We equip survey vans for drain-inspection contractors, with our own reel, tether and surface unit.
We need a six-wheel tethered pipe inspection crawler with a lifting camera to sell with them.

1. Volume is 150 a year. It is a premium product: time lost on site costs our customers more than the purchase.
2. It enters a 300 mm pipe, with the lens within 30 mm of the pipe's axis. In 400, 500 and 600 mm pipes the lens reaches the axis.
3. A full lift takes 15 s at most. The camera stays up if power fails.
4. Rigid length is 700 mm at most, trailing cable left out. Mass is 25 kg at most.
5. It drives at 25 m/min or more, steers, and pulls 100 N of cable drag continuously.
6. The camera turns at least 120 degrees each way from straight ahead, and rolls without end, both at 25 degrees/s or more. It carries a 0.5 kg accessory. Forcing the head by hand must not break its drives.
7. The crawler throws at least 500 lm ahead and gives a view to the rear.
8. Supply is 110 V DC, 300 W, through 200 m of our 6 mm tether with two 1 mm² cores, CAN and video.
9. Crews lower and recover the crawler by this tether, which breaks at 4400 N. The crawler's end must outlast it.
10. It works in sewage and grit: IP68, under 4 m of water. Housings bear a leak test with 1 bar of air inside.
11. Our larger wheels bolt on with four M5 screws on a 48 mm circle.
12. The camera head comes off for repair with hand tools, without opening the chassis.
13. The maker is a milling and turning shop. There is money for one simple mould, and assembly is by hand.

The designer's answer:

## What the pipe asks

The tyres touch a round pipe at their shoulders, 91 mm from the middle. The pipe's axis then stands √(R² − 91²) above the tread line: 119 mm in a 300 mm bore, 178 in 400, 233 in 500 and 286 in 600. The lens must therefore travel from below 149 to above 286 mm.

The other cases:

- **Cable drag:** 100 N on 50 mm wheels is 2.5 N m a side.
- **Landing:** the crawler hangs from its tail and lands nose first, with 19.5 kg × 9.81 = 191 N.
- **Recovery:** 4400 N on the tether.

## Getting the lens up

| Choice | Taken | Rejected, and why |
|---|---|---|
| Lift | Scissor, 275 mm arms | Parallel arms of that length carry the camera 88 mm further forward when down: 608 mm becomes 696 of the 700 allowed. A column has 106 mm from chassis cover to the lowered lid's top, so 137 mm of travel needs telescoping stages, each sealed against grit |
| Wheel drive | One motor a side | Six motors mean six gearheads and bridges |
| Linking three axles | Nine 30 mm gears | Chains stretch and need tensioners. 60 mm gears reach 151 mm from the middle axle, and the front loop's sockets end at 143 |
| Housings | Milled | Castings need a mould for each housing |

The arms work from 9 to 48 degrees, so the lens stands 139 to 300 mm above the floor. The rear pivots are fixed and the front ends slide, so the box rises straight.

Slider force is lifted weight / tan(angle). With about 7.9 kg lifted, accessory included, that is 78 N / tan 9° = 490 N. At 5 degrees it would be 890 N, above the drive's rated 600, so the arms stop at 9.

A Tr10×2 screw pulls the upper crossbar 88 mm. Its lead angle is 4 degrees, so it holds by itself once thread friction exceeds 0.07.

## Six wheels from two motors

Each 32 mm motor is 115 mm long and the side housings stand 76 mm apart, so the motors lie lengthwise and turn the rear axles through mitre gears. At 6 N m the mitre teeth carry 6 N m / 10.6 mm = 570 N. Each motor's pinion therefore has its own bearing in a carrier, and the gearhead doesn't take that load alone.

If a front or middle wheel has all the grip, the row of gears carries 6 N m / 15 mm = 400 N. Idlers run in needle bearings on 8 mm pins, which draw out from outside.

## When the head is forced

| Axis | Needed | Rated / peak |
|---|---|---|
| Each side's wheels | 2.5 N m, plus gear and seal drag | 3 / 6 N m |
| Lift | 490 N, plus friction | 600 / 900 N |
| Roll | 0.3 N m, plus seal drag | 1 / 1.8 N m |
| Swing | 0.3 N m, plus seal drag | 0.6 / 0.9 N m |

The camera axes' need is the 0.5 kg accessory at about 60 mm. Their pinions sit on tolerance rings, which slip at 0.7 × 3 = 2.1 N m of roll and 0.45 × 2.4 = 1.1 N m of swing. That lies above the drives' peaks.

Roll runs in one crossed roller bearing, 10 mm wide. A landing load across the fork's nose puts 191 N × 0.172 m = 33 N m on it at rest, against a static 175; a hard landing's blow must still be worked out. A slip ring lets the head roll without end.

The fork's cheeks stand 12.5 mm ahead of the lens bezel, and the front loop 33 mm ahead of the fork.

## Keeping water out

The air spaces are charged to 0.5 bar, above the 0.4 bar of 4 m of water, so a leak blows outward. Cooling by 20 degrees takes 0.1 bar, so charge at the water's temperature. Covers close on O-rings and shafts run in double-lip pressure seals. At the 1 bar test the 4 mm front lid sees about 0.5 × 0.1 × (72/4)² = 16 MPa.

## Tether and leads

The tether's coupling trails behind on an 8 mm pigtail. The pigtail's aramid is cast into a conical socket 30 mm long. At 4400 N the resin is sheared with 4400 / (π × 8 × 30) = 5.8 MPa, and the two M5 screws see 4400 / (2 × 14.2) = 155 MPa, where A2-70 yields at 450.

The anchor sits 90 mm above the floor. With the weight over the middle axle, the front wheels lift at 191 × 120 / 90 = 255 N; the tyres slip first, as this takes a friction of 120 / 90 × 119 / 150 = 1.06 even in the 300 mm pipe.

A lift cable branches off at the anchor, rises in a wear hose to a clip on the inner arms, and runs bare from there to its plug on the gear cover. An isolating converter makes 24 V on board, since the tether's 7.2 ohm would drop too much at that voltage.

With every drive at its peak the converter would take 306 W, and the tether would lose nearly 100 W more. The 300 W at the surface leave the crawler 300 − 2.73² × 7.2 = 246 W. The drive board must therefore measure the 24 V current and slow the wheels (not in the model yet), so that the converter takes 240 W at most; the last 6 W are left for a tether that warms on its reel. Lift, camera and lamps take up to 76 W of this. The wheels keep 164 W, and at their rated torque they need 115.

## Materials for 150 a year

| Pieces | Material | Process |
|---|---|---|
| Housings, box, collar, fork, camera body | 6061-T6 | Milled, anodised |
| Lids, flat covers, top strips | 6061-T6 | Laser-cut |
| Lower rails | 6061-T6 | T-bar, sawn and milled |
| Arms | 7075-T6 | Laser-cut, reamed |
| Axles | Stainless 420 | Turned, hardened, ground |
| Shafts, pins, wheel hubs, anchor | Stainless 303 | Turned |
| Wheel, lift and roll gears | 42CrMo4 | Turned, hobbed |
| Sliders, swing idlers | Phosphor bronze | Turned; idlers hobbed |
| Front loop | Stainless 304 | Bent rod |
| Tyres | NBR | Moulded onto the hubs, the one mould |

Motors, bearings, seals, mitre gears, screw and nut, slip ring, converter, cameras and connectors are bought.

## Building and opening it

1. Build each side housing with its gears and axles, and bolt both to the centre body with its motors.
2. Add tail cap, anchor and drive board, and close the cover.
3. Build the lift drive, upper box and collar; draw the leads through with their plugs on.
4. Add arms and rails, screw the lift onto the chassis, plug in the lift cable and the control board, and close the lids.
5. Plug in the camera's leads, push its fork onto the hub and fit four radial screws.
6. Fit the coupling, loop and wheels, charge with air and test under water.

The same four screws release the camera, whose leads, once long enough, unplug behind it. The air must first be let out at the valve behind the collar, since 0.5 bar on the 66 mm seal pushes the camera off with 0.05 × π × 33² = 171 N.

## Check against the brief

| Need | Verdict |
|---|---|
| 300 mm pipe | Met: the lowered top is 94 mm above the pipe's axis, where 150 is free; the lens is 20 mm off axis |
| Axis of 400 to 600 mm pipes | Met: lens 139 to 300 mm high |
| Lift in 15 s, holds | Time met: 88 mm at 8 mm/s is 11 s. Holding needs a thread friction above 0.07, to be tested greased; if it creeps, the lift motor needs a brake |
| 700 mm, 25 kg | Length met: 608. Mass estimated at 19.5 kg, to be weighed |
| 25 m/min | Met: π × 0.1 m × 100 rpm = 31 |
| 100 N pull, steering | Drives give 120 N. Grip needs a friction of 0.52; both to be tested. For steering, the torque that drags the tyres sideways must be worked out |
| Camera motion, accessory | Range and speed met: 135 degrees each way, endless roll, 30 degrees/s. Torque with seal drag to be tested |
| Forced head | Not shown: the gearheads must bear the 0.7 and 0.45 N m at which the clutches slip, with their scatter; to be asked of the makers and tested |
| 500 lm, rear view | About 570 lm leave the lenses and 525 the windows by estimate, to be tested; rear camera fitted |
| 110 V, 300 W | Missed at the peak: 306 + 3.66² × 7.2 = 402 W. Once the drive board slows the wheels, it is 240 + 2.64² × 7.2 = 290 W. Before release a trial on 200 m of tether must show 300 W or less at the surface |
| Outlasts the tether | Anchor screws hold a straight pull by calculation; the resin's strength and slanting pulls must be worked out, coupling and pigtail tested |
| IP68, 1 bar | To be tested |
| Larger wheels | Met: four M5 on 48 mm |
| Head removal | Not yet: the swing motor's leads are drawn 11 mm long, but the fork must come 20 mm forward to bare their plug. They must be longer |
| One mould | Met |
| Price | Not costed |

Weak points, the first three still open:

- The lift screw lies open and must be hosed and greased after each job. At the ends of travel only about 10 mm is left behind the crossbar and 4 mm ahead of the nut, too little for a bellows. It needs a guard that fits, or the buyer's answer on this upkeep.
- The lift cable bends tightly, to an estimated 22 mm radius, and is a wearing part. Its maker must confirm that bend, or the loop must grow.
- Wheels and camera axes have no brakes. Only friction in gearing and motors holds them; their hold on a slope must be worked out, or brakes added.
- After a clutch slips, its axis must find home again.

design.py (build123d, millimetres) builds the pieces and their assembly, and ends with product, the parts list, where each made piece names the folder of its shop programs. Its other words: bodies: what moves as one, the first standing still; joins: how the copies of a body hold; joints: a tree, each at 0 in the pose drawn; loops: pins that close a linkage; couples: gears, screws, belts and cables; rolls: how it runs on the floor; cables: drawn only; order: each copy with the way it comes from, and how far; show: about six seconds of the product at work; along: threaded on before the wire is fixed; yearly: how many are made in a year; spec: the ratings, loads, sizes and flows of such a product; drives: what moves each axis; tools: tool points with their payload. Part 1 of 4:

FILE: design.py
"""Six-wheel pipe inspection crawler with a scissor lift, a lamp collar and a roll-and-swing camera."""

from math import acos, atan2, cos, degrees, pi, radians, sin, sqrt, tan

from build123d import *


SIDES = (-1, 1)  # left, right; the crawler faces -x
LEAD_IN = 0.5
RAMP_ANGLE = 25  # of the cone by which a shaft enters a seal's lip
PLAY = 0.04  # running and slip fits, off the shaft
GRIP, PRESS = 0.01, 0.02  # a bearing's light press; a hole for a pressed pin or bush
SLIP = 0.01  # an H7 seat, into which a bearing's standing ring slides
DOWEL_SLOT = 0.5  # the second of two close fits is a slot, which leaves its dowel so much each way
PITCH = {1.6: 0.35, 2: 0.4, 2.5: 0.45, 3: 0.5, 4: 0.7, 5: 0.8, 6: 1, 8: 1.25}
SWITCH_M, VALVE_M, PLUG_M, SOCKET_M, CAMERA_M = 5, 8, 10, 12, 16  # the fittings' threads
FINE = {SWITCH_M: 0.5, VALVE_M: 1, PLUG_M: 1, SOCKET_M: 1, CAMERA_M: 1}
CLEARANCE = {1.6: 1.8, 2: 2.4, 2.5: 2.9, 3: 3.4, 4: 4.5, 5: 5.5}
SUNK_HEAD = 2.24  # ISO 10642, head over thread
GROOVE = {2: (2.7, 1.5), 1.5: (2, 1.1)}  # O-ring cord: width and depth of its face groove
GLAND = {1.5: (2, 1.2), 1: (1.3, 0.8)}  # O-ring cord: width of its groove in a shaft, and depth from the bore
KEY_W, MITRE_KEY_W, KEY_L = 4, 3, 10  # DIN 6885 A; stock mitre gears have the 3 mm keyway of JIS B 1301
KEY_SEAT, KEY_TOP = {KEY_W: 2.5, MITRE_KEY_W: 1.8}, {KEY_W: 1.8, MITRE_KEY_W: 1.4}  # depths in shaft and hub
CABLE_BUSH_D, CABLE_BUSH_L, SEAL_GRIP = 10, 6, 0.2  # a rubber rim stands so much over its seat


def ring(radius, angles):
    return [(radius * cos(radians(a)), radius * sin(radians(a))) for a in angles]


def both(points):
    """Points and their mirror images about the first coordinate's axis."""
    return [(u, s * v) for u, v in points for s in SIDES]


# Wheels and axles. Heights on an axle count outward from the side housing's inner face.
WHEEL_D, AXLE_PITCH = 100, 120
AXLE_Z = WHEEL_D / 2
AXLES = (-AXLE_PITCH, 0, AXLE_PITCH)
AXLE_TURNS = (0, 0, 45)
HUB_D, HUB_W, HUB_AT = 66, 24.5, 32.5
HUB_RECESS_D, HUB_RECESS = 54, 8
HUB_WELL_D, HUB_WELL = 21, 5.5
HUB_HOLES = ring(24, range(0, 360, 90))  # M5, for the larger wheel sets
TYRE = [(33, 0), (47, 0), (50, 3), (50, 20.5), (48, 22.5), (33, 23.5)]
NOTCHES, NOTCH_W, NOTCH_DEPTH, NOTCH_TURN = 10, 8, 8, 24
BOLT_HEAD_D, BOLT_HEAD_H, BOLT_FLATS, BOLT_L = 16, 12, 13, 10
AXLE_D, AXLE_COLLAR_D, AXLE_FLOAT = 12, 16, 0.2
AXLE_END = HUB_AT + HUB_W - HUB_WELL + AXLE_FLOAT  # the wheel's bolt seats on the axle, and doesn't load the circlip
WHEEL_KEY_AT = AXLE_END - 0.5 - KEY_L
INNER_BEARING_AT, OUTER_BEARING_AT, CLIP_AT = 3, 22, 39.5
CARTRIDGE_D, CARTRIDGE_FLANGE_D, CARTRIDGE_FLANGE, CARTRIDGE_NOSE_D, CARTRIDGE_L = 34, 50, 3.5, 30, 17
CARTRIDGE_SCREWS = ring(21, range(45, 360, 90))
WHEEL_MODULE, WHEEL_TEETH, WHEEL_GEAR_W, WHEEL_GEAR_AT = 1.25, 24, 10, 9.5
IDLERS = [s * k * WHEEL_MODULE * WHEEL_TEETH for s in SIDES for k in (3, 2, 1)[::-s]]
IDLER_PIN_D, IDLER_PIN_L, IDLER_PLUG_L = 8, 25, 3  # a pull dowel in a sliding fit, behind a screw plug
NEEDLE_D, NEEDLE_L = 12, 12  # HK0812

# Side housings: x from the middle axle, y outward from the inner face, z from the axles.
HALF_GAP, SIDE_W, SIDE_FRONT, SIDE_REAR, SIDE_TOP, SIDE_CORNER = 38, 30, -157, 167, 37, 6
SIDE_BOTTOM, SIDE_BELLY, SIDE_END, BELLY_FLAT, BELLY_SLOPE = -25, -36, -28, 22, 20
TROUGH_L, TROUGH_W, TROUGH_Y, TROUGH_FLOOR = 278, 13, 14.5, -16.8  # an idler that lies on the floor is within its pin's chamfer
EAR_R, EAR_H = 6.5, 12
END_SCREWS = [(-151.5, SIDE_W / 2), (160, SIDE_W / 2)]
OUTER_EARS = [(-60, 31.5), (60, 31.5)]
INNER_EARS = [(-72, -7), (124, -7)]
TIE_SCREWS = [(-17, -28.5), (17, -28.5), (103, -28.5), (137, -28.5), (149, 28)]
TIE_SINK = 5.5
SIDE_DOWELS, SIDE_DOWEL_DEPTH = [(-68, 0), (114, 28)], 5.6
STRIP_T = 5
ROD_D, LOOP_Y, LOOP_Z, LOOP_BEND_X, LOOP_SOCKET, LOOP_SCREW_X = 10, 52, 7, -341, 14, -150

# Centre body
BODY_FRONT, BODY_REAR, BODY_BOTTOM = -80, 157, -34
BAY_FRONT, BULKHEAD, BULKHEAD_T, BAY_H, BAY_R, TAIL_R = -47, 92, 6, 40, 4.5, 8.5
TAIL_W, TAIL_H, TAIL_CAP_T, TAIL_CAP_H, MITRE_HOLE_D = 62, 34, 6, 60, 30
TAIL_SCREWS = [(y, z) for y in (-20, 20) for z in (-25.5, 25.5)]
BOSS_FRONT, BOSS_W, BOSS_TOP = 115, 46, 55  # carries the tether's anchor
RISER_FRONT, RISER_W, RISER_TOP, RISER_R = 119, 18, 49, 6.3  # takes the anchor's barrel
TAIL_DUCT_H, TAIL_DUCT_Z, TAIL_DUCT_END = 13, 27, 105  # the way of the leads and their plugs from the riser to the well
REAR_CAMERA_AT, BODY_VALVE_AT = (0, 0), (20, 0)
WELL_FRONT, WELL_REAR, WELL_W, LEDGE_Z = -54, 107, 52, 22
COVER_FRONT, COVER_REAR, COVER_T = -61.5, 113.5, 5
COVER_SCREWS = both([(x, 34.2) for x in range(-52, 105, 39)])
DRIVE_BOARD_FRONT, DRIVE_BOARD_REAR, DRIVE_BOARD_W = -53.5, 99, 50
DRIVE_BOARD_SCREWS = [(x, y) for x in (-50, 95) for y in (-20, 20)]
DRIVE_BOARD_SLOT, DRIVE_BOARD_SLOT_L, BOARD_T = (-34, 0), 40, 1.6
SUPPLY_X, SUPPLY_W, SUPPLY_H, SUPPLY_L, SUPPLY_PITCH = -48, 9, 6, 20, 4  # the 110 V connector, which lies across the board's bare front
SUPPLY_NOSE, SUPPLY_WALL, SUPPLY_CLIP_T, SUPPLY_CLIP_W, SUPPLY_BARB = 6, 0.8, 0.8, 8, 0.4
SUPPLY_Z = LEDGE_Z + BOARD_T + SUPPLY_CLIP_T + SUPPLY_H / 2
EARTH_AT, EARTH_RING_D, EARTH_RING_T, EARTH_BARREL_D, EARTH_BARREL_END = (103, -20), 6, 0.8, 3, 9  # on the ledge behind the board, bare of anodising
CONVERTER_X, CONVERTER, CONVERTER_SCREWS = -35, (23, 38, 12), [(-8, 15), (8, -15)]  # on the left housing, which cools it
DRIVE_MOTOR_Y = 16.5
MOTOR_AXES = [(s * DRIVE_MOTOR_Y, 0) for s in SIDES]
MITRE_MODULE, MITRE_TEETH, MITRE_FACE, MITRE_BORE, MITRE_BACK, MITRE_SCREW = 1.25, 20, 5.5, 8, 20, 17.5
MITRE_HUB_D, MITRE_BEARING_D, MITRE_BEARING_W = 17, 26, 5  # 6803
CARRIER_X, CARRIER_T, CARRIER_PILOT, CARRIER_SCREWS = BULKHEAD + BULKHEAD_T, 6.5, 3, [(0, -12), (0, 12)]
MITRE_KEY_AT, MITRE_KEY_TOP = MITRE_BACK - 0.5 - KEY_L, MITRE_BORE / 2 - KEY_SEAT[MITRE_KEY_W] + MITRE_KEY_W

# Gearmotors: gearhead diameter, length, pilot, shaft, shaft length, face screws, their thread.
DRIVE_MOTOR = dict(d=32, length=115, pilot=18, shaft=MITRE_BORE, out=20, screws=ring(13, range(45, 360, 90)), thread=3, key_at=AXLE_PITCH - BULKHEAD - MITRE_KEY_AT - KEY_L)
LIFT_MOTOR = dict(d=22, length=71, pilot=12, shaft=6, out=14, screws=ring(8.5, (0, 120, 240)), thread=2)
ROLL_MOTOR = dict(LIFT_MOTOR, length=49, out=17)
SWING_MOTOR = dict(d=16, length=46, pilot=7, shaft=3, out=11, screws=ring(5.5, (90, 270)), thread=1.6)
FLAT, MOTOR_FLAT_AT = 0.5, 2.5  # depth of a shaft's flat, and where a motor's starts

# Scissor
PIVOT_X, PIVOT_Z, ARM_L, ARM_ANGLE, ARM_LOWEST = 137, 114, 275, 48, 9
SPAN, RISE = ARM_L * cos(radians(ARM_ANGLE)), ARM_L * sin(radians(ARM_ANGLE))
STROKE = ARM_L * cos(radians(ARM_LOWEST)) - SPAN
SLIDER_X = PIVOT_X - SPAN
ARM_T, INNER_ARM_Y, OUTER_ARM_Y, RAIL_Y, RAIL_T = 5, 38.5, 44.5, 50.5, 5
OUTER_ARM_W, INNER_ARM_W, INNER_ARM_END = 24, 32, 12
ARM_WINDOWS, ARM_WINDOW_W = [(35, 26), (67, 26), (99, 26), (172, 38), (240, 26)], 16  # place and length
JOURNAL_D, BUSH_D, BUSH_FLANGE_D, SPIGOT_D, SPIGOT_L = 8, 10, 15, 6, 2
END_PLAY, SLIDER_PLAY, SHAFT_SPACER_L, FOOT_WASHER_T = 0.25, 0.1, 5.5, 1.5
SHAFT_D, SLIDER_D, SLIDER_FLANGE_D, SLOT_W, OVERRUN = 14, 12, 16, 12.2, 1
RAIL_HOLES, RAIL_HOLE_D = range(-18, 107, 31), 19
RAIL_FRONT, RAIL_REAR, RAIL_TOP, RAIL_FOOT, RAIL_HOLE_Z = -146, 154, 135, 5, 117
RAIL_Z = AXLE_Z + SIDE_TOP + STRIP_T

# Tether. Its pull ends at an anchor on the chassis; the lift cable branches off there and rises to a knuckle on the inner arms.
TETHER_D, PIGTAIL_D, TETHER_Z = 6, 8, 90
HOSE_D, LIFT_CABLE_D = 8, 6  # from branch to clip the lift cable runs in a wear hose
BRANCH_X, BRANCH_SLOPE, BRANCH_R, BRANCH_D, BRANCH_L = 186, 66.5, 26, 10, 24
BRANCH_UP = Vector(-cos(radians(BRANCH_SLOPE)), 0, sin(radians(BRANCH_SLOPE)))
BRANCH_REACH = BRANCH_R * tan(radians(BRANCH_SLOPE / 2))
ANCHOR_X, ANCHOR_Z = BODY_REAR + TAIL_CAP_T, TETHER_Z - AXLE_Z
ANCHOR_D, ANCHOR_H, ANCHOR_T, ANCHOR_SPIGOT_D, ANCHOR_SCREWS = 44, 20, 8, 18, [(-17.5, 0), (17.5, 0)]
STEM_D, STEM_L, BARREL_D, BARREL_L, JACKET_SEAL_AT = 11, 5, 17, 27, 6
POT_D, POT_THROAT_D, POT_L = 14, 9, 30  # the conical socket: the breaking load shears its resin with 6 MPa
POT_MOUTH, STUB_END = ANCHOR_X - BARREL_L, ANCHOR_X - BARREL_L + POT_L  # the pigtail's jacket ends at the socket's throat
SLEEVE_X, SLEEVE_D, SLEEVE_L, SLEEVE_SCREW, SLEEVE_MOUTH_D, SLEEVE_MOUTH = 384, 28, 54, 9, 21, 4
SLEEVE_HOLES, SLEEVE_HOLE_D = (22, 34, 46), 7
COUPLING_M, COUPLING_PITCH, COUPLING_FACE, COUPLING_BACK, COUPLING_TAIL_D, SOCKET_TAIL = 16, 1.5, 17, 50, 10, 5  # an M16 round connector
COUPLING_NECK_D, COUPLING_NECK = 14, 11.5  # the groove in which the sleeve's set screws lock it
GUIDE_FROM_PIVOT, GUIDE_SHAFT_D = 66, 10
GUIDE_AT = Vector(PIVOT_X, 0, PIVOT_Z + RISE) - Vector(SPAN, 0, RISE) * GUIDE_FROM_PIVOT / ARM_L
KNUCKLE_R, KNUCKLE_W, KNUCKLE_TAIL, KNUCKLE_TAIL_R = 18, 24, 32, 8
P_CLIP_SCREW, P_CLIP_D, P_CLIP_W, P_CLIP_T, P_CLIP_TAB = (20, 12), 12, 12, 1.6, 12  # its screw lies behind a window of the left arm
P_CLIP_LEAN, P_CLIP_Y = 20, -(KNUCKLE_W + P_CLIP_D) / 2  # it leans rearward, so that the loop stays under the lid

# Upper box: z from the upper pins.
BOX_FRONT, BOX_REAR, BOX_BOTTOM, BOX_TOP, LID_T, LID_SEAM, LID_GAP = -157, 156, 18, 37, 4, 50, 2
UPPER_RAIL_BOTTOM, UPPER_HOLE_Z, LOBE_X, LOBE_R, OIL_HOLE, SEAM_NOTCH_W = -15, 6, 148, 15, (-48, 14), 4
RAIL_SCREWS = [(-135, 22), (-112, 22)] + [(x, 24) for x in range(-90, 46, 15)]
LID_SCREWS = both([(-145, 17.5), (-105, 17.5)] + [(x, 42.5) for x in range(-84, 7, 30)])
SEAM_SCREWS = [(38, 33), (32, 11), (38, -11), (32, -33)]
REAR_LID_SCREWS = [(x + 35, y) for x, y in SEAM_SCREWS] + both([(139, 11), (139, 44)])
SMALL_LID_SCREWS = both([(-91, 20), (15, 20)])
ROOM_FRONT, ROOM_REAR, ROOM_W, ROOM_R, BOX_FLOOR = -83.5, 7.5, 66, 4.2, 3.5
PAD_Z, PAD_W, PAD_Y, PAD_XS = 25, 9, 28, (-79, -40)  # the control board's seats
CONTROL_BOARD_SCREWS = both([(x, PAD_Y) for x in PAD_XS])
CONTROL_BOARD_FRONT, CONTROL_BOARD_REAR, CONTROL_BOARD_W = -83, -14, 65
WINDOW_FRONT, WINDOW_REAR, WINDOW_W = 78, 130, 84  # room for the lift cable's loop

HOUSING_W, BELLY_FRONT, BELLY_TOP, BELLY_BOTTOM, TOWER_FRONT, TOWER_REAR = 70, -102, -10, -42, -28, 14
LIFT_MODULE, LIFT_TEETH, LIFT_GEAR_W, LIFT_GEAR_AT, LIFT_HUB_D, LIFT_SET_AT = 0.8, 30, 6, 8, 12, 5.5
LIFT_MOTOR_Z = -LIFT_MODULE * LIFT_TEETH
CHAMBER_FLOOR, CHAMBER_TOP, CHAMBER_BOTTOM, GEAR_POCKET_W, PLATE_T, GEAR_COVER_T = -4, 13.5, -37.5, 26.6, 3, 6
DUCT_Y, DUCT_W, DUCT_R = 20, 10.6, 4.5  # the leads rise in two ducts, walled off from the gears
CABLE_BORES, CABLE_BORE_D = [(s * DUCT_Y, -31) for s in SIDES], 10.5
PLATE_SCREWS = [(s * 10, LIFT_MOTOR_Z / 2) for s in SIDES]
UPPER_SWITCH_AT, SWITCH_L, SWITCH_GAP = (-DUCT_Y, 3), 31, 1
GEAR_COVER_SCREWS = [(y, z) for y in (-31.3, 31.3) for z in (-34, -12, 10)]
LIFT_SOCKET_AT, LIFT_SOCKET_L, LIFT_PLUG_END = (DUCT_Y, 4), 11, 34
TOWER_SCREWS = both([(-20.5, 25), (-8, 25)])  # inside the seal, as they pass through the box's floor
BELLY_SCREWS = [(-10, -33.5), (11, -19.5)]
MOTOR_WAY_AT, MOTOR_WAY_D = (0, LIFT_MOTOR_Z), 13
SCREW_D, SCREW_LEAD, SCREW_FRONT, SCREW_SEAL_D, THRUST_D, THRUST_W = 10, 2, -152, 16, 22, 14
THRUST_BORE, THRUST_SHOULDER_D, THRUST_NUT_AT, SCREW_END, SCREW_SEAL_W, SCREW_SEAL_SEAT = 7, 8.8, 10, 17.5, 4, 6
CROSSBAR, NUT_D, NUT_FLANGE, NUT_SCREWS, CROSSBAR_PIN_L = 18, 14, 4, [(-12.5, 0), (12.5, 0)], 24
SCRAPER_L = 3

# Roll housing
BLOCK_FRONT, BLOCK_BOTTOM, NECK_REAR, NECK_TOP = -164, -97, -155, 0
BLOCK_POCKET_W, BLOCK_FLOOR, BLOCK_CEILING, BLOCK_WALL, NECK_POCKET = 51, -90, -15, 9, 5
NOSE_SCREWS = [(-26, 28), (26, 28)]
BACK_SCREWS = [(y, z) for y in (-28.5, 28.5) for z in (-74, -42, -14)]  # all in the block, below the thin neck
LOWER_SWITCH_AT, LOWER_SWITCH, LOWER_SWITCH_SINK = (-128, -35), (26, 11, 4), 2  # the left inner arm passes 1.5 from its face
LOWER_SWITCH_WAY_D = 7  # passes its plug

# Collar and roll joint: x from the collar's face, z from the roll axis.
ROLL_Z, COLLAR_L, BACK_T, FOOT_W, FOOT_Z = -18, 38, 6, 86, -86
COLLAR_D = 149  # cleans up from flat bar 150 wide
COLLAR_X = BLOCK_FRONT - BACK_T - COLLAR_L
LAMP_R, LAMP_ANGLES, LAMP_D = 66, range(-36, 217, 36), 14
LAMPS = ring(LAMP_R, LAMP_ANGLES)
LAMP_SEAT, LAMP_WINDOW_T, LAMP_BORE_D, LAMP_THROAT_D, LAMP_THROAT = 3, 2, 11, 7.8, 0.8
OPTIC_D, OPTIC_RIM, OPTIC_SEAT, OPTIC_L, OPTIC_FOOT_D = 12, 1, 4.1, 7.4, 4.6  # a collimator, which reaches from its LED to the window
ROLL_BEARING_D, ROLL_BEARING_W, ROLL_BEARING_AT, ROLL_SHOULDER_D, NIP = 55, 10, 10, 37, 0.1  # each ring stands proud by the nip, so that it is clamped
ROLL_GEAR_AT = ROLL_BEARING_AT + ROLL_BEARING_W
COLLAR_WALL, COLLAR_ROOM_R, COLLAR_BOSS_D, COLLAR_BOSS, LUG_R = 10, 70, 74, ROLL_GEAR_AT - NIP, 6.2
COLLAR_SCREWS = ring(70.5, (-54, -18, 18, 90, 162, 198, 234))
COLLAR_DOWELS = [(-30, -79), (30, -79)]
LAMP_BOARD_SCREWS, LAMP_PAD, LAMP_BOARD_BORE = ring(55, range(-18, 271, 72)), 2.5, 96
HEAT_PAD_R, HEAT_PAD_W, HEAT_PAD_L, HEAT_PAD_T = 55, 10, 20, 3  # one beside each LED, from its copper to the collar's wall
RETAINER_SCREWS, RETAINER_T, RETAINER_BORE = ring(32, range(0, 360, 45)), 3, 48.5
ROLL_MODULE, ROLL_TEETH, ROLL_PINION_TEETH, ROLL_GEAR_L, ROLL_GEAR_W, ROLL_GEAR_PILOT = 0.8, 60, 20, 13, 6, 3.2
ROLL_GEAR_SCREWS, ROLL_GEAR_DOWEL = (ring(11.5, angles) for angles in (range(30, 360, 60), [0]))
ROLL_SET_AT, ROLL_PINION_AT = 8.7, BACK_T + COLLAR_L - ROLL_GEAR_AT - ROLL_GEAR_L
SNAP_RING = dict(root=9.5, d=12.1, thickness=1)  # SW 10, without lugs: it passes the roll gear's tips by 1.15
ROLL_CLUTCH = dict(d=10, root=9, ring=4, at=ROLL_PINION_AT, width=ROLL_GEAR_W)  # the pinion's seat and its tolerance ring
ROLL_MOTOR_AT = (0, -ROLL_MODULE * (ROLL_TEETH + ROLL_PINION_TEETH) / 2)
ROLL_HOME_AT, LAMP_WAY_AT, BACK_VALVE_AT = (18, -7), (-16, -56), (52, -10)
SLIP_RING_SCREWS, SLIP_RING_L, ROTOR_D = ring(9.5, (0, 120, 240)), 26, 8
ROTOR_BUSH_D, ROTOR_BUSH_L, ROTOR_BUSH_AT, SPINDLE_BORE = 16, 4, 12, 14
ROLL_FLANGE_D, ROLL_FLANGE, ROLL_FLANGE_BEVEL, ROLL_GAP = 106, 5, 3, 1
SPINDLE_D, SPINDLE_L = 30, ROLL_GEAR_AT + ROLL_GEAR_PILOT - 2 * NIP
SEAL_TRACK_D, ROLL_SEAL_D, ROLL_SEAL_W, ROLL_SEAL_AT = 40, 50, 5, 1.5
ROLL_SPIGOT_D, ROLL_SPIGOT_L, ROLL_CUP_D, ROLL_CUP = 68, 20, 50, 15
ROLL_NOSE_D, ROLL_NOSE_L, ROLL_NOSE_SEAL = 66, 6, 3  # its O-ring passes the fork's screw holes untouched
PLUG_WAY_D = 10  # passes a six-pole JST GH plug
ROLL_TIP = -ROLL_GAP - ROLL_FLANGE - ROLL_SPIGOT_L
HEAD_BOARD_D, HEAD_BOARD_SCREWS, HEAD_SPACER_L = 48, [(0, -19.5), (0, 19.5)], 3
HEAD_BOARD_WINDOW = (-3.5, 3.5, -6.5, 4)  # passes the slip ring's six-pole JST GH plug, 8.75 x 4.15

# Fork: x from the swing axis.
SWING_X, FORK_W, FORK_TOP, FORK_GAP, FORK_NOSE, FORK_TIP, FORK_SHOULDER = -105, 70, 41, 28, -52, 8, 6
FORK_BASE, FORK_ROUND, FORK_ROUND_D, FORK_EDGE = 52, 77, 96, 3
FORK_REAR = -SWING_X - ROLL_GAP - ROLL_FLANGE
FORK_SCREW_X, FORK_SCREW_ANGLES, FORK_SCREW_SINK = 88, (22, 158, 202, 338), 2
FORK_PANEL, FORK_PANEL_X, FORK_PANEL_DEPTH = (19, 44), 64.5, 3
CHEEK_FLOOR, CHEEK_POCKET_R, CHEEK_POCKET_REAR, SWING_PLATE_Z, SWING_PLATE_T = 35.5, 18.5, 76, 29, 2
FORK_CAVITY_X, FORK_CAVITY_W, FORK_CAVITY_Z = 56, 32, (-28, 24)
SWING_MODULE, SWING_TEETH, SWING_IDLER_TEETH, SWING_PINION_TEETH = 0.7, 48, 30, 20
SWING_GEAR_Z, SWING_GEAR_W, SWING_SET_AT, SWING_PLATE_SCREW_Y = 36.5, 4, 5, 12.5
SWING_CLUTCH = dict(d=6, root=5.2, ring=3, at=SWING_GEAR_Z - SWING_PLATE_Z, width=SWING_GEAR_W)
D_BORE, D_BORE_MOUTH = SWING_MOTOR["shaft"] + PLAY / 2, 3.4  # the swing clutch's seat on its motor
SWING_IDLERS = [SWING_MODULE * (SWING_TEETH + k * SWING_IDLER_TEETH) / 2 for k in (1, 3)]
SWING_MOTOR_X = SWING_IDLERS[1] + SWING_MODULE * (SWING_IDLER_TEETH + SWING_PINION_TEETH) / 2
CHEEK_COVER = [(-29, 11), (5, 29), (76, 29), (96, 13)]
CHEEK_COVER_T, CHEEK_RIDGE, CHEEK_FLUTE = 4, [(-17, 5), (28, 17)], (36, 88, 12)
CHEEK_SCREWS = [(-24.5, 0)] + both([(20, 25), (70, 25)])
TRUNNION_D, TRUNNION_SCREW_Z = 15, 24
SPOT_FACE_D, SPOT_FACE = 5, 3  # the set screws' drill starts square on the head's bevel
TRUNNION_TRACK_D, TRUNNION_SEAL_D, TRUNNION_SEAL_W, TRUNNION_SEAL_AT = 16, 22, 3, 28.8  # the lip passes the set screw's seat untouched
SWING_BEARING_BORE, SWING_BEARING_D, SWING_BEARING_W, SWING_BEARING_AT, SWING_SHOULDER_D = 20, 27, 4, 32, 21.8
TRUNNION_NOSE_D, TRUNNION_END, TRUNNION_STEP, TRUNNION_NOSE_SEAL = 14, 18.2, 22, 20  # its O-ring passes the set screw's hole untouched
STOP_R, SWING_RANGE = 17, 135
SWING_HOME_AT, HALL_D, HALL_L, MAGNET_T = (22, 10), 4, 6.5, 2  # the switch reads the magnet through 1 mm of wall

# Camera head
HEAD_FRONT, HEAD_REAR, HEAD_W, HEAD_H, HEAD_CORNER, HEAD_EDGE = -25, 34, 70, 54, 12, 4
HEAD_RIB_X, HEAD_RIB, HEAD_PORT, HEAD_PORT_D, HEAD_DIMPLE = 12, (16, 40, 3), (-15, -8), 15, (-5, 12)
HEAD_MOUTH, HEAD_ROOM_W, HEAD_ROOM_REAR = (56, 36, 12), 38, 30
FACE_T, FACE_SCREWS = 6, [(y, z) for y in (-17, 17) for z in (-23.5, 23.5)]
HEAD_LAMPS, HEAD_LAMP_D, POD_W = [(y, z) for y in (-25.5, 25.5) for z in (-11, 11)], 9, 12
LENS_D, LENS_T, LENS_NECK, BEZEL_D, BEZEL_L, BEZEL_BORE = 26, 3, 4, 37, 8.5, 24
BEZEL_SCREWS = ring(15.8, range(45, 360, 90))
BEZEL_M, BEZEL_SINK_D, BEZEL_SINK = 1.6, 3.5, 1.4  # the counterbore of DIN 974, with a wall to rim and window
LENS_FLOAT = 0.1  # the window rests on its O-ring, not on metal
MODULE, MODULE_L, MODULE_SNOUT, MODULE_SCREWS = 32, 47, 18, [(-19.5, 0), (19.5, 0)]

# Mouths of the boards' sockets, in each board's own x and y
CONTROL_SOCKETS = {"lift motor": (-20, -24), "lift encoder": (-20, -15.3), "roll motor": (-20, -4), "lift signals": (-20, 8), "lift power": (-20, 21),
                   "upper switch": (-48, -18.5), "lower switch": (-48, -10), "lamps": (-48, -2), "home switch": (-48, 6), "head": (-48, 16.5)}
DRIVE_SOCKETS = {"left motor": (-22, -12), "right motor": (-22, 12), "converter": (22, 0), "lift power": (80, -16), "lift signals": (80, -5.5), "tether": (80, 5), "rear camera": (80, 15.5)}
HEAD_SOCKETS = {"slip ring": (-15, 0), "swing home": (-8.2, 0), "swing motor": (0, -11), "camera": (15, 0)}
PEG_D, PEG_BACK, PEG_YS = 3, 4.58, {2: [0], 4: [-2.35, 2.35], 6: [-5.35, 5.35]}  # Molex Micro-Fit 3.0, single row, by poles
SOCKET_Z, PLUG_IN, PLUG_H = 2.6, 3, 6  # a lead's height at a lying socket and its reach into it; the top of a standing one
BEND = 3.3  # bends are so many diameters in radius

WAYS = {"+X": (1, 0, 0), "-X": (-1, 0, 0), "+Y": (0, 1, 0), "-Y": (0, -1, 0), "+Z": (0, 0, 1), "-Z": (0, 0, -1)}
DOWN, UP = (Align.CENTER, Align.CENTER, Align.MAX), (Align.CENTER, Align.CENTER, Align.MIN)
CENTRE = [(0, 0)]


# Features that many pieces share

def at_x(x):
    return Plane.YZ.offset(x)


def ahead(x):
    """The plane at x as seen from the front."""
    return Plane((x, 0, 0), (0, -1, 0), (-1, 0, 0))


def at_y(y):
    return Plane.XZ.offset(-y)


def at_z(z):
    return Plane.XY.offset(z)


def spots(way, level, points=CENTRE):
    """Places on the face that looks along way; points give the other two coordinates."""
    k = "XYZ".index(way[1])
    return [Location(Plane((*p[:k], level, *p[k:]), x_dir=(0, 0, 1) if k == 0 else (1, 0, 0), z_dir=WAYS[way])) for p in points]


def shifted(points, u=0, v=0):
    return [(a + u, b + v) for a, b in points]


def holes(places, d, depth):
    with Locations(*places):
        Cylinder(d / 2, depth, align=DOWN, mode=Mode.SUBTRACT)


def mouths(places, d, size=LEAD_IN):
    with Locations(*places):
        Cone(d / 2, d / 2 + size, size, align=DOWN, mode=Mode.SUBTRACT)


def seats(places, d, depth, lead_in=LEAD_IN):
    holes(places, d, depth)
    mouths(places, d, lead_in)


def dowel_slot(d, at, toward):
    """Its flanks point toward the other fit."""
    with BuildSketch() as slot:
        with Locations(at):
            SlotCenterToCenter(2 * DOWEL_SLOT, d + PRESS, rotation=degrees(atan2(toward[1] - at[1], toward[0] - at[0])))
    return slot.sketch


def tapped(places, thread, depth):
    """A blind thread, and the tap drill's run-out under it."""
    holes(places, thread, depth)
    holes(places, tap_drill(thread), depth + 2 * PITCH[thread])


def tap_drill(thread):
    return round(thread - PITCH[thread] + 0.001, 2 if thread < 3 else 1)


def countersunk(places, thread, depth, d=None):
    d = d or CLEARANCE[thread]
    seats(places, d, depth, (SUNK_HEAD * thread - d) / 2)


def counterbored(places, thread, depth, d, sink):
    holes(places, CLEARANCE[thread], depth)
    holes(places, d, sink)


def turned(profile, mode=Mode.ADD):
    """Revolves (radius, z) points about z."""
    with BuildSketch(Plane.XZ) as section:
        with BuildLine():
            Polyline(*profile, close=True)
        make_face()
    revolve(section.sketch, Axis.Z, mode=mode)


def stepped(start, *steps, bore=0, edge=LEAD_IN):
    """Revolves (diameter, end) steps about z, with both ends chamfered."""
    points, z = [], start
    for d, end in steps:
        points, z = points + [(d / 2, z), (d / 2, end)], end
    first, last = points[0][0], points[-1][0]
    if edge:
        points = [(first - edge, start), (first, start + edge), *points[1:-1], (last, z - edge), (last - edge, z)]
    turned([(bore / 2, start), *points, (bore / 2, z)])


def neck(d, root, start, width):
    """A groove round a shaft."""
    turned([(root / 2, start), (d, start), (d, start + width), (root / 2, start + width)], Mode.SUBTRACT)


def ramp(d, small, at, way=1):
    """Tapers a step's edge, which lies at that height and looks along way."""
    length = round((d - small) / 2 / tan(radians(RAMP_ANGLE)), 1)
    turned([(small / 2, at), (d / 2, at), (d / 2, at - way * length)], Mode.SUBTRACT)


def gland(bore, cord, at):
    """A shaft's groove for an O-ring that seals in that bore."""
    width, depth = GLAND[cord]
    neck(bore, bore - 2 * depth, at - width / 2, width)


def oblong(u0, u1, v0, v1, radius=0):
    """A rectangle between its edges."""
    with BuildSketch() as shape:
        with Locations(((u0 + u1) / 2, (v0 + v1) / 2)):
            RectangleRounded(u1 - u0, v1 - v0, radius) if radius else Rectangle(u1 - u0, v1 - v0)
    return shape.sketch


def polygon(points, radius=0):
    with BuildSketch() as shape:
        with BuildLine():
            Polyline(*points, close=True)
        make_face()
        if radius:
            fillet(shape.vertices(), radius)
    return shape.sketch


def symmetric(points):
    return points + [(u, -v) for u, v in reversed(points)]


def upright(points):
    return points + [(-u, v) for u, v in reversed(points)]


def raised(plane, sketch, amount, mode=Mode.ADD):
    extrude(plane * sketch, amount, dir=plane.z_dir, mode=mode)


def sunk(plane, sketch, amount):
    raised(plane, sketch, amount, Mode.SUBTRACT)


def cord_groove(plane, track, cord, way=-1):
    """A face groove for an O-ring whose middle follows the track's edge."""
    width, depth = GROOVE[cord]
    line = track.face().outer_wire()
    sunk(plane, Face(line.offset_2d(width / 2), [line.offset_2d(-width / 2)]), way * depth)


def involute(module, teeth, radius):
    """Half the angle of a tooth at that radius, less backlash."""
    pitch, angle = module * teeth / 2, radians(20)
    roll = acos(min(pitch * cos(angle) / radius, 1))
    return (pi * module / 2 - backlash(module)) / (2 * pitch) + tan(angle) - angle - tan(roll) + roll


def backlash(module):
    return round(0.08 * module, 2)


def toothed(module, teeth, start, width):
    """Cuts involute teeth in a blank; one tooth stands on +x."""
    pitch = module * teeth / 2
    root, tip = pitch - 1.25 * module, pitch + 1.1 * module
    base = max(pitch * cos(radians(20)), root + 0.1 * module)
    gap = lambda r: pi / teeth - involute(module, teeth, r)
    flank = [(r * cos(gap(r)), r * sin(gap(r))) for r in (root, base, pitch, tip)]
    other = [(u, -v) for u, v in flank]
    with BuildSketch() as space:
        with BuildLine():
            Polyline(flank[1], flank[0], other[0], other[1])
            ThreePointArc(*flank[1:])
            ThreePointArc(*other[1:])
            Polyline(flank[3], (tip + module, 0), other[3])
        make_face()
    with BuildSketch(at_z(start)) as spaces:
        with PolarLocations(0, teeth, 180 / teeth):
            add(space.sketch)
    extrude(spaces.sketch, width, dir=(0, 0, 1), mode=Mode.SUBTRACT)


def keyway(bore, start, length, width=KEY_W):
    sunk(at_z(start), oblong(0, bore / 2 + KEY_TOP[width], -width / 2, width / 2), length)


def key_seat(d, start, length=KEY_L, width=KEY_W):
    with BuildSketch(at_x(d / 2 - KEY_SEAT[width])) as seat:
        with Locations((0, start + length / 2)):
            SlotOverall(length, width, rotation=90)
    extrude(seat.sketch, d, mode=Mode.SUBTRACT)


def flat(d, start, length):
    sunk(at_z(start), oblong(d / 2 - FLAT, d, -d, d), length)


def corners(sketch, test):
    return [v for v in sketch.vertices() if test(v.X, v.Y)]


def handed(part, side):
    """The right-hand piece, or its mirror image for the left."""
    if side < 0:
        mirror(part.part, Plane.XZ, mode=Mode.REPLACE)


# Tracks of the O-ring cords

def trough_track():
    return oblong(-TROUGH_L / 2 - 3.5, TROUGH_L / 2 + 3.5, TROUGH_Y - 10, TROUGH_Y + 10, 9.5)


def bay_track():
    return oblong(BAY_FRONT - 3.5, AXLE_PITCH + MITRE_HOLE_D / 2 + 4, -BAY_H / 2 - 3, BAY_H / 2 + 3, 8)


def well_track():
    return oblong(WELL_FRONT - 3.3, WELL_REAR + 3.3, -WELL_W / 2 - 3.3, WELL_W / 2 + 3.3, 7)


def tail_track():
    side, top, neck_side = TAIL_W / 2 + 3.3, TAIL_H / 2 + 3.3, RISER_W / 2 + 3.3
    return polygon(upright([(side, -top), (side, top), (neck_side, top), (neck_side, RISER_TOP + 3.3)]), 8)


def room_track():
    return oblong(ROOM_FRONT - 3, ROOM_REAR + 3, -ROOM_W / 2 - 3, ROOM_W / 2 + 3, 7)


def tower_track():
    return oblong(TOWER_FRONT + 2.7, ROOM_REAR + 3, -HOUSING_W / 2 + 4, HOUSING_W / 2 - 4, 6)


def chamber_track():
    return oblong(-DUCT_Y - DUCT_W / 2 - 2.2, DUCT_Y + DUCT_W / 2 + 2.2, CHAMBER_BOTTOM - 2.2, CHAMBER_TOP + 2.2, 6)


def belly_track():
    return oblong(-27.5, 27.5, BELLY_BOTTOM + 3.3, BELLY_TOP - 3.3, 8)


def block_track():
    return oblong(-32.2, 32.2, BLOCK_FLOOR - 3, NECK_TOP + 3, 8)


def collar_room(grow=0):
    """The round room in the collar, between the lugs of the back plate's screws."""
    with BuildSketch() as room:
        Circle(COLLAR_ROOM_R + grow)
        with Locations(*COLLAR_SCREWS):
            Circle(LUG_R - grow, mode=Mode.SUBTRACT)
        fillet(corners(room, lambda y, z: abs(z) > 1), 6.5 + grow)
    return room.sketch


def collar_track():
    return collar_room(2.3)


def cheek_pocket(grow=0):
    radius = CHEEK_POCKET_R + grow
    with BuildSketch() as pocket:
        Circle(radius)
        add(oblong(0, CHEEK_POCKET_REAR + grow, -radius, radius))
        fillet(corners(pocket, lambda x, y: x > radius), 9.5 + grow)
    return pocket.sketch


def cheek_track():
    return cheek_pocket(2.3)


def lens_track():
    with BuildSketch() as track:
        Circle(LENS_D / 2 - 1.75)
    return track.sketch


def mouth_track():
    return oblong(-HEAD_MOUTH[0] / 2 - 2, HEAD_MOUTH[0] / 2 + 2, -HEAD_MOUTH[1] / 2 - 2, HEAD_MOUTH[1] / 2 + 2, 6)


# Chassis

def side_plan(inner_ears=True):
    """A side housing from above; strip and rail also reach over the centre body."""
    with BuildSketch() as plan:
        add(oblong(SIDE_FRONT, SIDE_REAR, 0, SIDE_W, SIDE_CORNER))
        with Locations(*OUTER_EARS):
            Circle(EAR_R)
        fillet(corners(plan, lambda x, y: abs(x) < AXLE_PITCH and abs(y - SIDE_W) < 0.01), 8.5)
        if inner_ears:
            with Locations(*INNER_EARS):
                Circle(EAR_R)
                Rectangle(2 * EAR_R, 2 * EAR_R + 2, align=(Align.CENTER, Align.MIN))
            fillet(corners(plan, lambda x, y: abs(y) < 0.01 and BODY_FRONT < x < 140), 3.5)
    return plan.sketch


def make_side_housing(side):
    bellies = [(x + dx, z) for x in AXLES for dx, z in ((-BELLY_FLAT - BELLY_SLOPE, SIDE_BOTTOM), (-BELLY_FLAT, SIDE_BELLY), (BELLY_FLAT, SIDE_BELLY), (BELLY_FLAT + BELLY_SLOPE, SIDE_BOTTOM))]
    outer, stations = spots("+Y", SIDE_W, [(x, 0) for x in AXLES]), [(x, 0) for x in AXLES]
    idlers = spots("+Y", SIDE_W, [(x, 0) for x in IDLERS])
    with BuildPart() as part:
        with BuildSketch(at_y(0)) as profile:
            add(polygon([(SIDE_FRONT, SIDE_TOP), (SIDE_FRONT, SIDE_END), (AXLES[0] - 10, SIDE_BELLY), *bellies[2:-1], (SIDE_REAR, SIDE_END), (SIDE_REAR, SIDE_TOP)]))
            fillet(corners(profile, lambda x, z: z < 0 and SIDE_FRONT < x < SIDE_REAR), 15)
        extrude(amount=-SIDE_W)
        raised(at_z(SIDE_TOP), oblong(SIDE_FRONT, SIDE_REAR, SIDE_W, SIDE_W + 2 * EAR_R), -EAR_H)
        raised(at_z(SIDE_TOP), side_plan(False), SIDE_BELLY - SIDE_TOP - 1, Mode.INTERSECT)
        with BuildSketch(at_z(TROUGH_FLOOR)):
            with Locations((0, TROUGH_Y)):
                SlotOverall(TROUGH_L, TROUGH_W)
        extrude(amount=SIDE_TOP - TROUGH_FLOOR, mode=Mode.SUBTRACT)
        cord_groove(at_z(SIDE_TOP), trough_track(), 2)
        tapped(spots("+Z", SIDE_TOP, END_SCREWS + OUTER_EARS), 4, 7.5)
        wall = TROUGH_Y - TROUGH_W / 2
        seats(outer, CARTRIDGE_D, SIDE_W - wall)
        seats(spots("+Y", wall, stations), 21 + SLIP, wall - INNER_BEARING_AT + AXLE_FLOAT)  # the inner bearing floats
        holes(outer[:2], 17, SIDE_W - INNER_BEARING_AT + 1)
        holes(outer[2:], 17, SIDE_W)
        tapped(spots("+Y", SIDE_W, [p for x in AXLES for p in shifted(CARTRIDGE_SCREWS, x)]), 3, 5.5)
        holes(idlers, PLUG_M, IDLER_PLUG_L + 1.5 * FINE[PLUG_M])
        holes(idlers, PLUG_M - FINE[PLUG_M], IDLER_PLUG_L + 3 * FINE[PLUG_M])
        holes(idlers, IDLER_PIN_D + 0.03, IDLER_PLUG_L + IDLER_PIN_L)
        counterbored(spots("+Y", SIDE_W, TIE_SCREWS), 5, SIDE_W, 9.5, TIE_SINK)
        seats(spots("-Y", 0, SIDE_DOWELS[:1]), 4 + PRESS, SIDE_DOWEL_DEPTH, 0.3)
        sunk(at_y(0), dowel_slot(4, *SIDE_DOWELS[::-1]), -SIDE_DOWEL_DEPTH)
        chamfer(part.faces().sort_by(Axis.Y)[0].inner_wires().sort_by_distance((SIDE_DOWELS[1][0], 0, SIDE_DOWELS[1][1]))[0].edges(), 0.3)
        seats(spots("-X", SIDE_FRONT, [(LOOP_Y - HALF_GAP, LOOP_Z)]), ROD_D + 0.1, LOOP_SOCKET)
        holes(spots("+Y", SIDE_W, [(LOOP_SCREW_X, LOOP_Z)]), 5, SIDE_W + HALF_GAP - LOOP_Y)
        if side < 0:
            tapped(spots("-Y", 0, shifted(CONVERTER_SCREWS, CONVERTER_X)), 3, 5)
        handed(part, side)
    return part.part


def make_top_strip():
    with BuildPart() as part:
        raised(at_z(-STRIP_T / 2), side_plan(), STRIP_T)
        holes(spots("+Z", STRIP_T / 2, END_SCREWS + OUTER_EARS + INNER_EARS), CLEARANCE[4], STRIP_T)
    return part.part


def slider_slot(z):
    """The slot's ends are the lift's hard stops."""
    with BuildSketch() as slot:
        with Locations((SLIDER_X - STROKE / 2, z)):
            SlotCenterToCenter(STROKE + 2 * OVERRUN, SLOT_W)
    return slot.sketch


def make_lower_rail(side):
    web = RAIL_Y - HALF_GAP
    with BuildPart() as part:
        raised(at_z(0), side_plan(), RAIL_FOOT)
        with BuildSketch(at_y(web)) as profile:
            add(oblong(RAIL_FRONT, RAIL_REAR, RAIL_FOOT, RAIL_TOP - RAIL_Z))
            fillet(corners(profile, lambda x, z: x < 0 and z > RAIL_FOOT + 1), 8)
            fillet(corners(profile, lambda x, z: x > 0 and z > RAIL_FOOT + 1), 30)
            add(slider_slot(PIVOT_Z - RAIL_Z), mode=Mode.SUBTRACT)
            with Locations(*[(x, RAIL_HOLE_Z - RAIL_Z) for x in RAIL_HOLES]):
                Circle(RAIL_HOLE_D / 2, mode=Mode.SUBTRACT)
        extrude(amount=-RAIL_T)
        countersunk(spots("+Z", RAIL_FOOT, END_SCREWS + OUTER_EARS + INNER_EARS), 4, RAIL_FOOT)
        countersunk(spots("+Y", web + RAIL_T, [(PIVOT_X, PIVOT_Z - RAIL_Z)]), 4, RAIL_T, SPIGOT_D)
        handed(part, side)
    return part.part


def make_centre_body():
    with BuildPart() as part:
        raised(at_z(BODY_BOTTOM), oblong(BODY_FRONT, BODY_REAR, -HALF_GAP, HALF_GAP), SIDE_TOP - BODY_BOTTOM)
        raised(at_z(SIDE_TOP), oblong(BOSS_FRONT, BODY_REAR, -BOSS_W / 2, BOSS_W / 2), BOSS_TOP - SIDE_TOP)
        sunk(at_y(HALF_GAP), oblong(BAY_FRONT, BULKHEAD, -BAY_H / 2, BAY_H / 2, BAY_R), 2 * HALF_GAP)
        sunk(at_x(CARRIER_X), oblong(-TAIL_W / 2, TAIL_W / 2, -TAIL_H / 2, TAIL_H / 2, TAIL_R), BODY_REAR)
        sunk(at_x(RISER_FRONT), oblong(-RISER_W / 2, RISER_W / 2, 0, RISER_TOP, RISER_R), BODY_REAR)
        sunk(at_x(TAIL_DUCT_END), oblong(-RISER_W / 2, RISER_W / 2, TAIL_DUCT_Z - TAIL_DUCT_H / 2, TAIL_DUCT_Z + TAIL_DUCT_H / 2, RISER_R), BODY_REAR)
        sunk(at_z(LEDGE_Z), oblong(WELL_FRONT, WELL_REAR, -WELL_W / 2, WELL_W / 2, 4.5), SIDE_TOP)
        sunk(at_z(LEDGE_Z), oblong(BAY_FRONT + BAY_R, BULKHEAD - BAY_R, -WELL_W / 2, WELL_W / 2, TAIL_R), -BAY_R)
        cord_groove(at_z(SIDE_TOP), well_track(), 2)
        cord_groove(at_x(BODY_REAR), tail_track(), 2)
        for s, way in zip(SIDES, ("-Y", "+Y")):
            cord_groove(at_y(s * HALF_GAP), bay_track(), 2, s)
            seats(spots(way, s * HALF_GAP, [(AXLE_PITCH, 0)]), MITRE_HOLE_D, HALF_GAP - TAIL_W / 2 + TAIL_R)
            tapped(spots(way, s * HALF_GAP, TIE_SCREWS), 5, 12)
            seats(spots(way, s * HALF_GAP, SIDE_DOWELS), 4 - PRESS, SIDE_DOWEL_DEPTH, 0.3)
        holes(spots("+X", CARRIER_X, MOTOR_AXES), DRIVE_MOTOR["pilot"], BULKHEAD_T)
        countersunk(drive_motor_screws(), 3, BULKHEAD_T)
        holes(spots("+X", CARRIER_X, CARRIER_SCREWS), 3, BULKHEAD_T)
        tapped(spots("+Z", LEDGE_Z, DRIVE_BOARD_SCREWS), 3, 5.5)
        holes(spots("+Z", LEDGE_Z, [EARTH_AT]), 3, LEDGE_Z - TAIL_H / 2)
        tapped(spots("+Z", SIDE_TOP, COVER_SCREWS), 3, 6)
        tapped(spots("+Z", SIDE_TOP, both(shifted(INNER_EARS, 0, HALF_GAP))), 4, 7.5)
        tapped(spots("+X", BODY_REAR, TAIL_SCREWS), 3, 7)
        tapped(spots("+X", BODY_REAR, shifted(ANCHOR_SCREWS, 0, ANCHOR_Z)), 5, 12.5)
    return part.part


def drive_motor_screws():
    return spots("+X", CARRIER_X, [p for axis in MOTOR_AXES for p in shifted(DRIVE_MOTOR["screws"], *axis)])


def make_pinion_carrier():
    """Holds a bearing close behind each mitre pinion's teeth; its pilots share the motors' holes."""
    rear, seat = spots("+X", CARRIER_X + CARRIER_T, MOTOR_AXES), CARRIER_X + CARRIER_T - AXLE_PITCH + MITRE_BACK
    with BuildPart() as part:
        raised(at_x(CARRIER_X), oblong(-TAIL_W / 2 + 0.2, TAIL_W / 2 - 0.2, -TAIL_H / 2 + 0.2, TAIL_H / 2 - 0.2, TAIL_R), CARRIER_T)
        with BuildSketch(at_x(CARRIER_X)):
            with Locations(*MOTOR_AXES):
                Circle((DRIVE_MOTOR["pilot"] - PLAY) / 2)
        extrude(amount=-CARRIER_PILOT)
        chamfer(part.edges().group_by(Axis.X)[0], LEAD_IN)
        seats(rear, MITRE_BEARING_D + SLIP, seat, 0.3)
        holes(rear, MITRE_BEARING_D - 4, seat + 0.5)
        holes(rear, 12, CARRIER_T + CARRIER_PILOT)
        countersunk(spots("+X", CARRIER_X + CARRIER_T, CARRIER_SCREWS), 3, CARRIER_T)
    return part.part


def make_body_cover():
    with BuildPart() as part:
        raised(at_z(0), oblong(COVER_FRONT, COVER_REAR, -HALF_GAP + 0.2, HALF_GAP - 0.2, 4), COVER_T)
        countersunk(spots("+Z", COVER_T, COVER_SCREWS), 3, COVER_T)
    return part.part

def make_tail_cap():
    side, top = HALF_GAP - 0.5, TAIL_CAP_H / 2
    with BuildPart() as part:
        raised(at_x(0), polygon(upright([(side, -top), (side, top), (BOSS_W / 2, top), (BOSS_W / 2, BOSS_TOP)]), 5), TAIL_CAP_T)
        countersunk(spots("+X", TAIL_CAP_T, TAIL_SCREWS), 3, TAIL_CAP_T)
        holes(spots("+X", TAIL_CAP_T, [REAR_CAMERA_AT]), CAMERA_M, TAIL_CAP_T)
        holes(spots("+X", TAIL_CAP_T, [BODY_VALVE_AT]), VALVE_M, TAIL_CAP_T)
        seats(spots("+X", TAIL_CAP_T, [(0, ANCHOR_Z)]), ANCHOR_SPIGOT_D, TAIL_CAP_T)
        holes(spots("+X", TAIL_CAP_T, shifted(ANCHOR_SCREWS, 0, ANCHOR_Z)), CLEARANCE[5], TAIL_CAP_T)
    return part.part


def make_cartridge():
    spigot = SIDE_W - OUTER_BEARING_AT
    with BuildPart() as part:
        stepped(0, (CARTRIDGE_D - PLAY, spigot), (CARTRIDGE_FLANGE_D, spigot + CARTRIDGE_FLANGE), (CARTRIDGE_NOSE_D, CARTRIDGE_L), bore=AXLE_D + 0.6)
        gland(CARTRIDGE_D, 1.5, 4)
        seats(spots("-Z", 0), 28 - GRIP, spigot)
        seats(spots("-Z", spigot), 24, 7.5)
        countersunk(spots("+Z", spigot + CARTRIDGE_FLANGE, CARTRIDGE_SCREWS), 3, CARTRIDGE_FLANGE)
    return part.part


def make_axle(driven):
    """The driven axle reaches into the centre body and carries a mitre gear."""
    collar, mitre = WHEEL_GEAR_AT + WHEEL_GEAR_W, DRIVE_MOTOR_Y + MITRE_BACK - HALF_GAP
    steps = (AXLE_D + GRIP, collar), (AXLE_COLLAR_D, OUTER_BEARING_AT), (AXLE_D + GRIP, SIDE_W), (AXLE_D - PLAY / 2, AXLE_END)
    with BuildPart() as part:
        if driven:
            stepped(mitre - 11.5, (MITRE_BORE - PLAY / 2, mitre), *steps)
            key_seat(MITRE_BORE, mitre - MITRE_BACK + MITRE_KEY_AT - MITRE_KEY_W, KEY_L + MITRE_KEY_W, MITRE_KEY_W)
        else:
            stepped(INNER_BEARING_AT, *steps)
        neck(AXLE_D, 11.5, CLIP_AT - 0.1, 1.1)  # DIN 471
        key_seat(AXLE_D, collar - KEY_L - 0.5)
        key_seat(AXLE_D, WHEEL_KEY_AT, KEY_L + KEY_W)
        tapped(spots("+Z", AXLE_END), 5, 11.5)
    return part.part


def make_axle_gear():
    nose = TROUGH_Y - TROUGH_W / 2 - WHEEL_GEAR_AT
    with BuildPart() as part:
        stepped(0, (WHEEL_MODULE * (WHEEL_TEETH + 2), WHEEL_GEAR_W))
        stepped(nose, (14.6, 0), edge=0)
        toothed(WHEEL_MODULE, WHEEL_TEETH, 0, WHEEL_GEAR_W)
        seats(spots("+Z", WHEEL_GEAR_W), AXLE_D + PLAY, WHEEL_GEAR_W - nose)
        keyway(AXLE_D, nose, WHEEL_GEAR_W - nose)
    return part.part


def make_idler_gear():
    with BuildPart() as part:
        stepped(0, (WHEEL_MODULE * (WHEEL_TEETH + 2), WHEEL_GEAR_W))
        toothed(WHEEL_MODULE, WHEEL_TEETH, 0, WHEEL_GEAR_W)
        seats(spots("+Z", WHEEL_GEAR_W), NEEDLE_D - PRESS, WHEEL_GEAR_W)
    return part.part


def make_wheel_hub():
    with BuildPart() as part:
        stepped(0, (HUB_D, HUB_W), bore=AXLE_D + PLAY / 2)
        holes(spots("-Z", 0), HUB_RECESS_D, HUB_RECESS)
        mouths(spots("-Z", HUB_RECESS), AXLE_D + PLAY / 2)
        seats(spots("+Z", HUB_W), HUB_WELL_D, HUB_WELL)
        keyway(AXLE_D, 0, HUB_W)
        holes(spots("+Z", HUB_W, HUB_HOLES), 5, HUB_W)
    return part.part


def make_tyre():
    with BuildPart() as part:
        turned([(r, max(z, LEAD_IN)) for r, z in TYRE])
        with BuildSketch():
            with PolarLocations(WHEEL_D / 2, NOTCHES, NOTCH_TURN):
                RectangleRounded(2 * NOTCH_DEPTH, NOTCH_W, 2)
        extrude(amount=HUB_W, mode=Mode.SUBTRACT)
    return part.part


def make_wheel_bolt():
    with BuildPart() as part:
        stepped(-BOLT_L, (5, 0), (BOLT_HEAD_D, BOLT_HEAD_H))
        neck(5, 3.8, -2, 2)
        for s in SIDES:
            sunk(at_y(s * BOLT_FLATS / 2), oblong(-BOLT_HEAD_D, BOLT_HEAD_D, BOLT_HEAD_H - 4, BOLT_HEAD_H), -s * BOLT_HEAD_D)
    return part.part


def make_front_loop():
    leg = SIDE_FRONT + LOOP_SOCKET - LOOP_BEND_X
    with BuildPart() as part:
        with BuildLine() as path:
            Line((leg, -LOOP_Y), (0, -LOOP_Y))
            ThreePointArc((0, -LOOP_Y), (-LOOP_Y, 0), (0, LOOP_Y))
            Line((0, LOOP_Y), (leg, LOOP_Y))
        with BuildSketch(at_x(leg)):
            with Locations((-LOOP_Y, 0)):
                Circle(ROD_D / 2)
        sweep(path=path.line)
        chamfer(part.edges().group_by(Axis.X)[-1], LEAD_IN)
    return part.part


def socket_pegs(mouth, poles, facing=1):
    return spots("+Z", BOARD_T, [(mouth[0] - facing * PEG_BACK, mouth[1] + y) for y in PEG_YS[poles]])


def make_drive_board():
    """The plugs of the motors and both of the converter's come up through the slot."""
    with BuildPart() as part:
        with BuildSketch():
            add(oblong(DRIVE_BOARD_FRONT, DRIVE_BOARD_REAR, -DRIVE_BOARD_W / 2, DRIVE_BOARD_W / 2, 4))
            with Locations(DRIVE_BOARD_SLOT):
                SlotOverall(DRIVE_BOARD_SLOT_L, 8, rotation=90, mode=Mode.SUBTRACT)
        extrude(amount=BOARD_T)
        holes(spots("+Z", BOARD_T, DRIVE_BOARD_SCREWS), 3.2, BOARD_T)
        for socket, poles, facing in (("left motor", 6, -1), ("right motor", 6, -1), ("converter", 4, -1), ("lift power", 2, 1)):
            holes(socket_pegs(DRIVE_SOCKETS[socket], poles, facing), PEG_D, BOARD_T)
    return part.part


# Scissor. An arm lies along x from its lower pin; +z is its outer face.

def make_outer_arm():
    with BuildPart() as part:
        with BuildSketch():
            with Locations((ARM_L / 2, 0)):
                SlotCenterToCenter(ARM_L, OUTER_ARM_W)
        extrude(amount=ARM_T)
        holes(spots("+Z", ARM_T, [(0, 0), (ARM_L, 0)]), BUSH_D - PRESS, ARM_T)
        countersunk(spots("+Z", ARM_T, [(ARM_L / 2, 0)]), 4, ARM_T, SPIGOT_D)
    return part.part


def make_inner_arm():
    with BuildPart() as part:
        with BuildSketch() as plan:
            add(polygon(symmetric([(-INNER_ARM_END, INNER_ARM_W / 2), (ARM_L + INNER_ARM_END, INNER_ARM_W / 2)]), INNER_ARM_END))
            for x, length in ARM_WINDOWS:
                with Locations((x, 0)):
                    RectangleRounded(length, ARM_WINDOW_W, 5, mode=Mode.SUBTRACT)
        extrude(amount=ARM_T, dir=(0, 0, 1))
        holes(spots("+Z", ARM_T, [(ARM_L / 2, 0), (ARM_L, 0)]), BUSH_D - PRESS, ARM_T)
        countersunk(spots("-Z", 0), 4, ARM_T, SPIGOT_D)
        countersunk(spots("+Z", ARM_T, [(ARM_L - GUIDE_FROM_PIVOT, 0)]), 4, ARM_T, SPIGOT_D)
    return part.part


def make_pivot_shaft(arm_y):
    """A cross shaft between the rails; the arms turn on its journals."""
    body, end, spigot, journal = arm_y - END_PLAY, RAIL_Y + SPIGOT_L, SPIGOT_D - PLAY / 2, JOURNAL_D - PLAY / 2
    with BuildPart() as part:
        stepped(-end, (spigot, -RAIL_Y), (journal, -body), (SHAFT_D, body), (journal, RAIL_Y), (spigot, end), edge=0.3)
        tapped(spots("+Z", end) + spots("-Z", -end), 4, 10.5)
    return part.part


def make_guide_shaft():
    end, spigot = INNER_ARM_Y + SPIGOT_L, SPIGOT_D - PLAY / 2
    with BuildPart() as part:
        stepped(-end, (spigot, -INNER_ARM_Y), (GUIDE_SHAFT_D - PLAY, INNER_ARM_Y), (spigot, end), edge=0.3)
        tapped(spots("+Z", end) + spots("-Z", -end), 4, 10.5)
    return part.part


def make_centre_pin():
    length = OUTER_ARM_Y - INNER_ARM_Y + END_PLAY
    with BuildPart() as part:
        stepped(-2, (SHAFT_D, 0), (JOURNAL_D - PLAY / 2, length), (SPIGOT_D - PLAY / 2, length + SPIGOT_L), bore=4, edge=0.3)
    return part.part


def make_slider_pin():
    """A washer on its end holds the arm's foot in the rail."""
    shoulder = OUTER_ARM_Y - INNER_ARM_Y
    with BuildPart() as part:
        stepped(-SPIGOT_L, (SPIGOT_D - PLAY / 2, 0), (SHAFT_D, shoulder), (JOURNAL_D - PLAY / 2, shoulder + 1 + RAIL_T + END_PLAY), bore=4, edge=0.3)
    return part.part


def make_slider():
    with BuildPart() as part:
        stepped(SLIDER_PLAY, (SLIDER_FLANGE_D, 1 - SLIDER_PLAY), (SLIDER_D, 1 + RAIL_T), bore=JOURNAL_D + 0.03, edge=0.3)
    return part.part


def make_crossbar():
    half = OUTER_ARM_Y - 1 - END_PLAY
    with BuildPart() as part:
        Box(CROSSBAR, 2 * half, CROSSBAR)
        seats(spots("-X", -CROSSBAR / 2), NUT_D, CROSSBAR)
        seats(spots("+Y", half) + spots("-Y", -half), JOURNAL_D - PRESS, half + CROSSBAR_PIN_L - RAIL_Y - RAIL_T + 1)
        tapped(spots("-X", -CROSSBAR / 2, NUT_SCREWS), 3, 7)
    return part.part
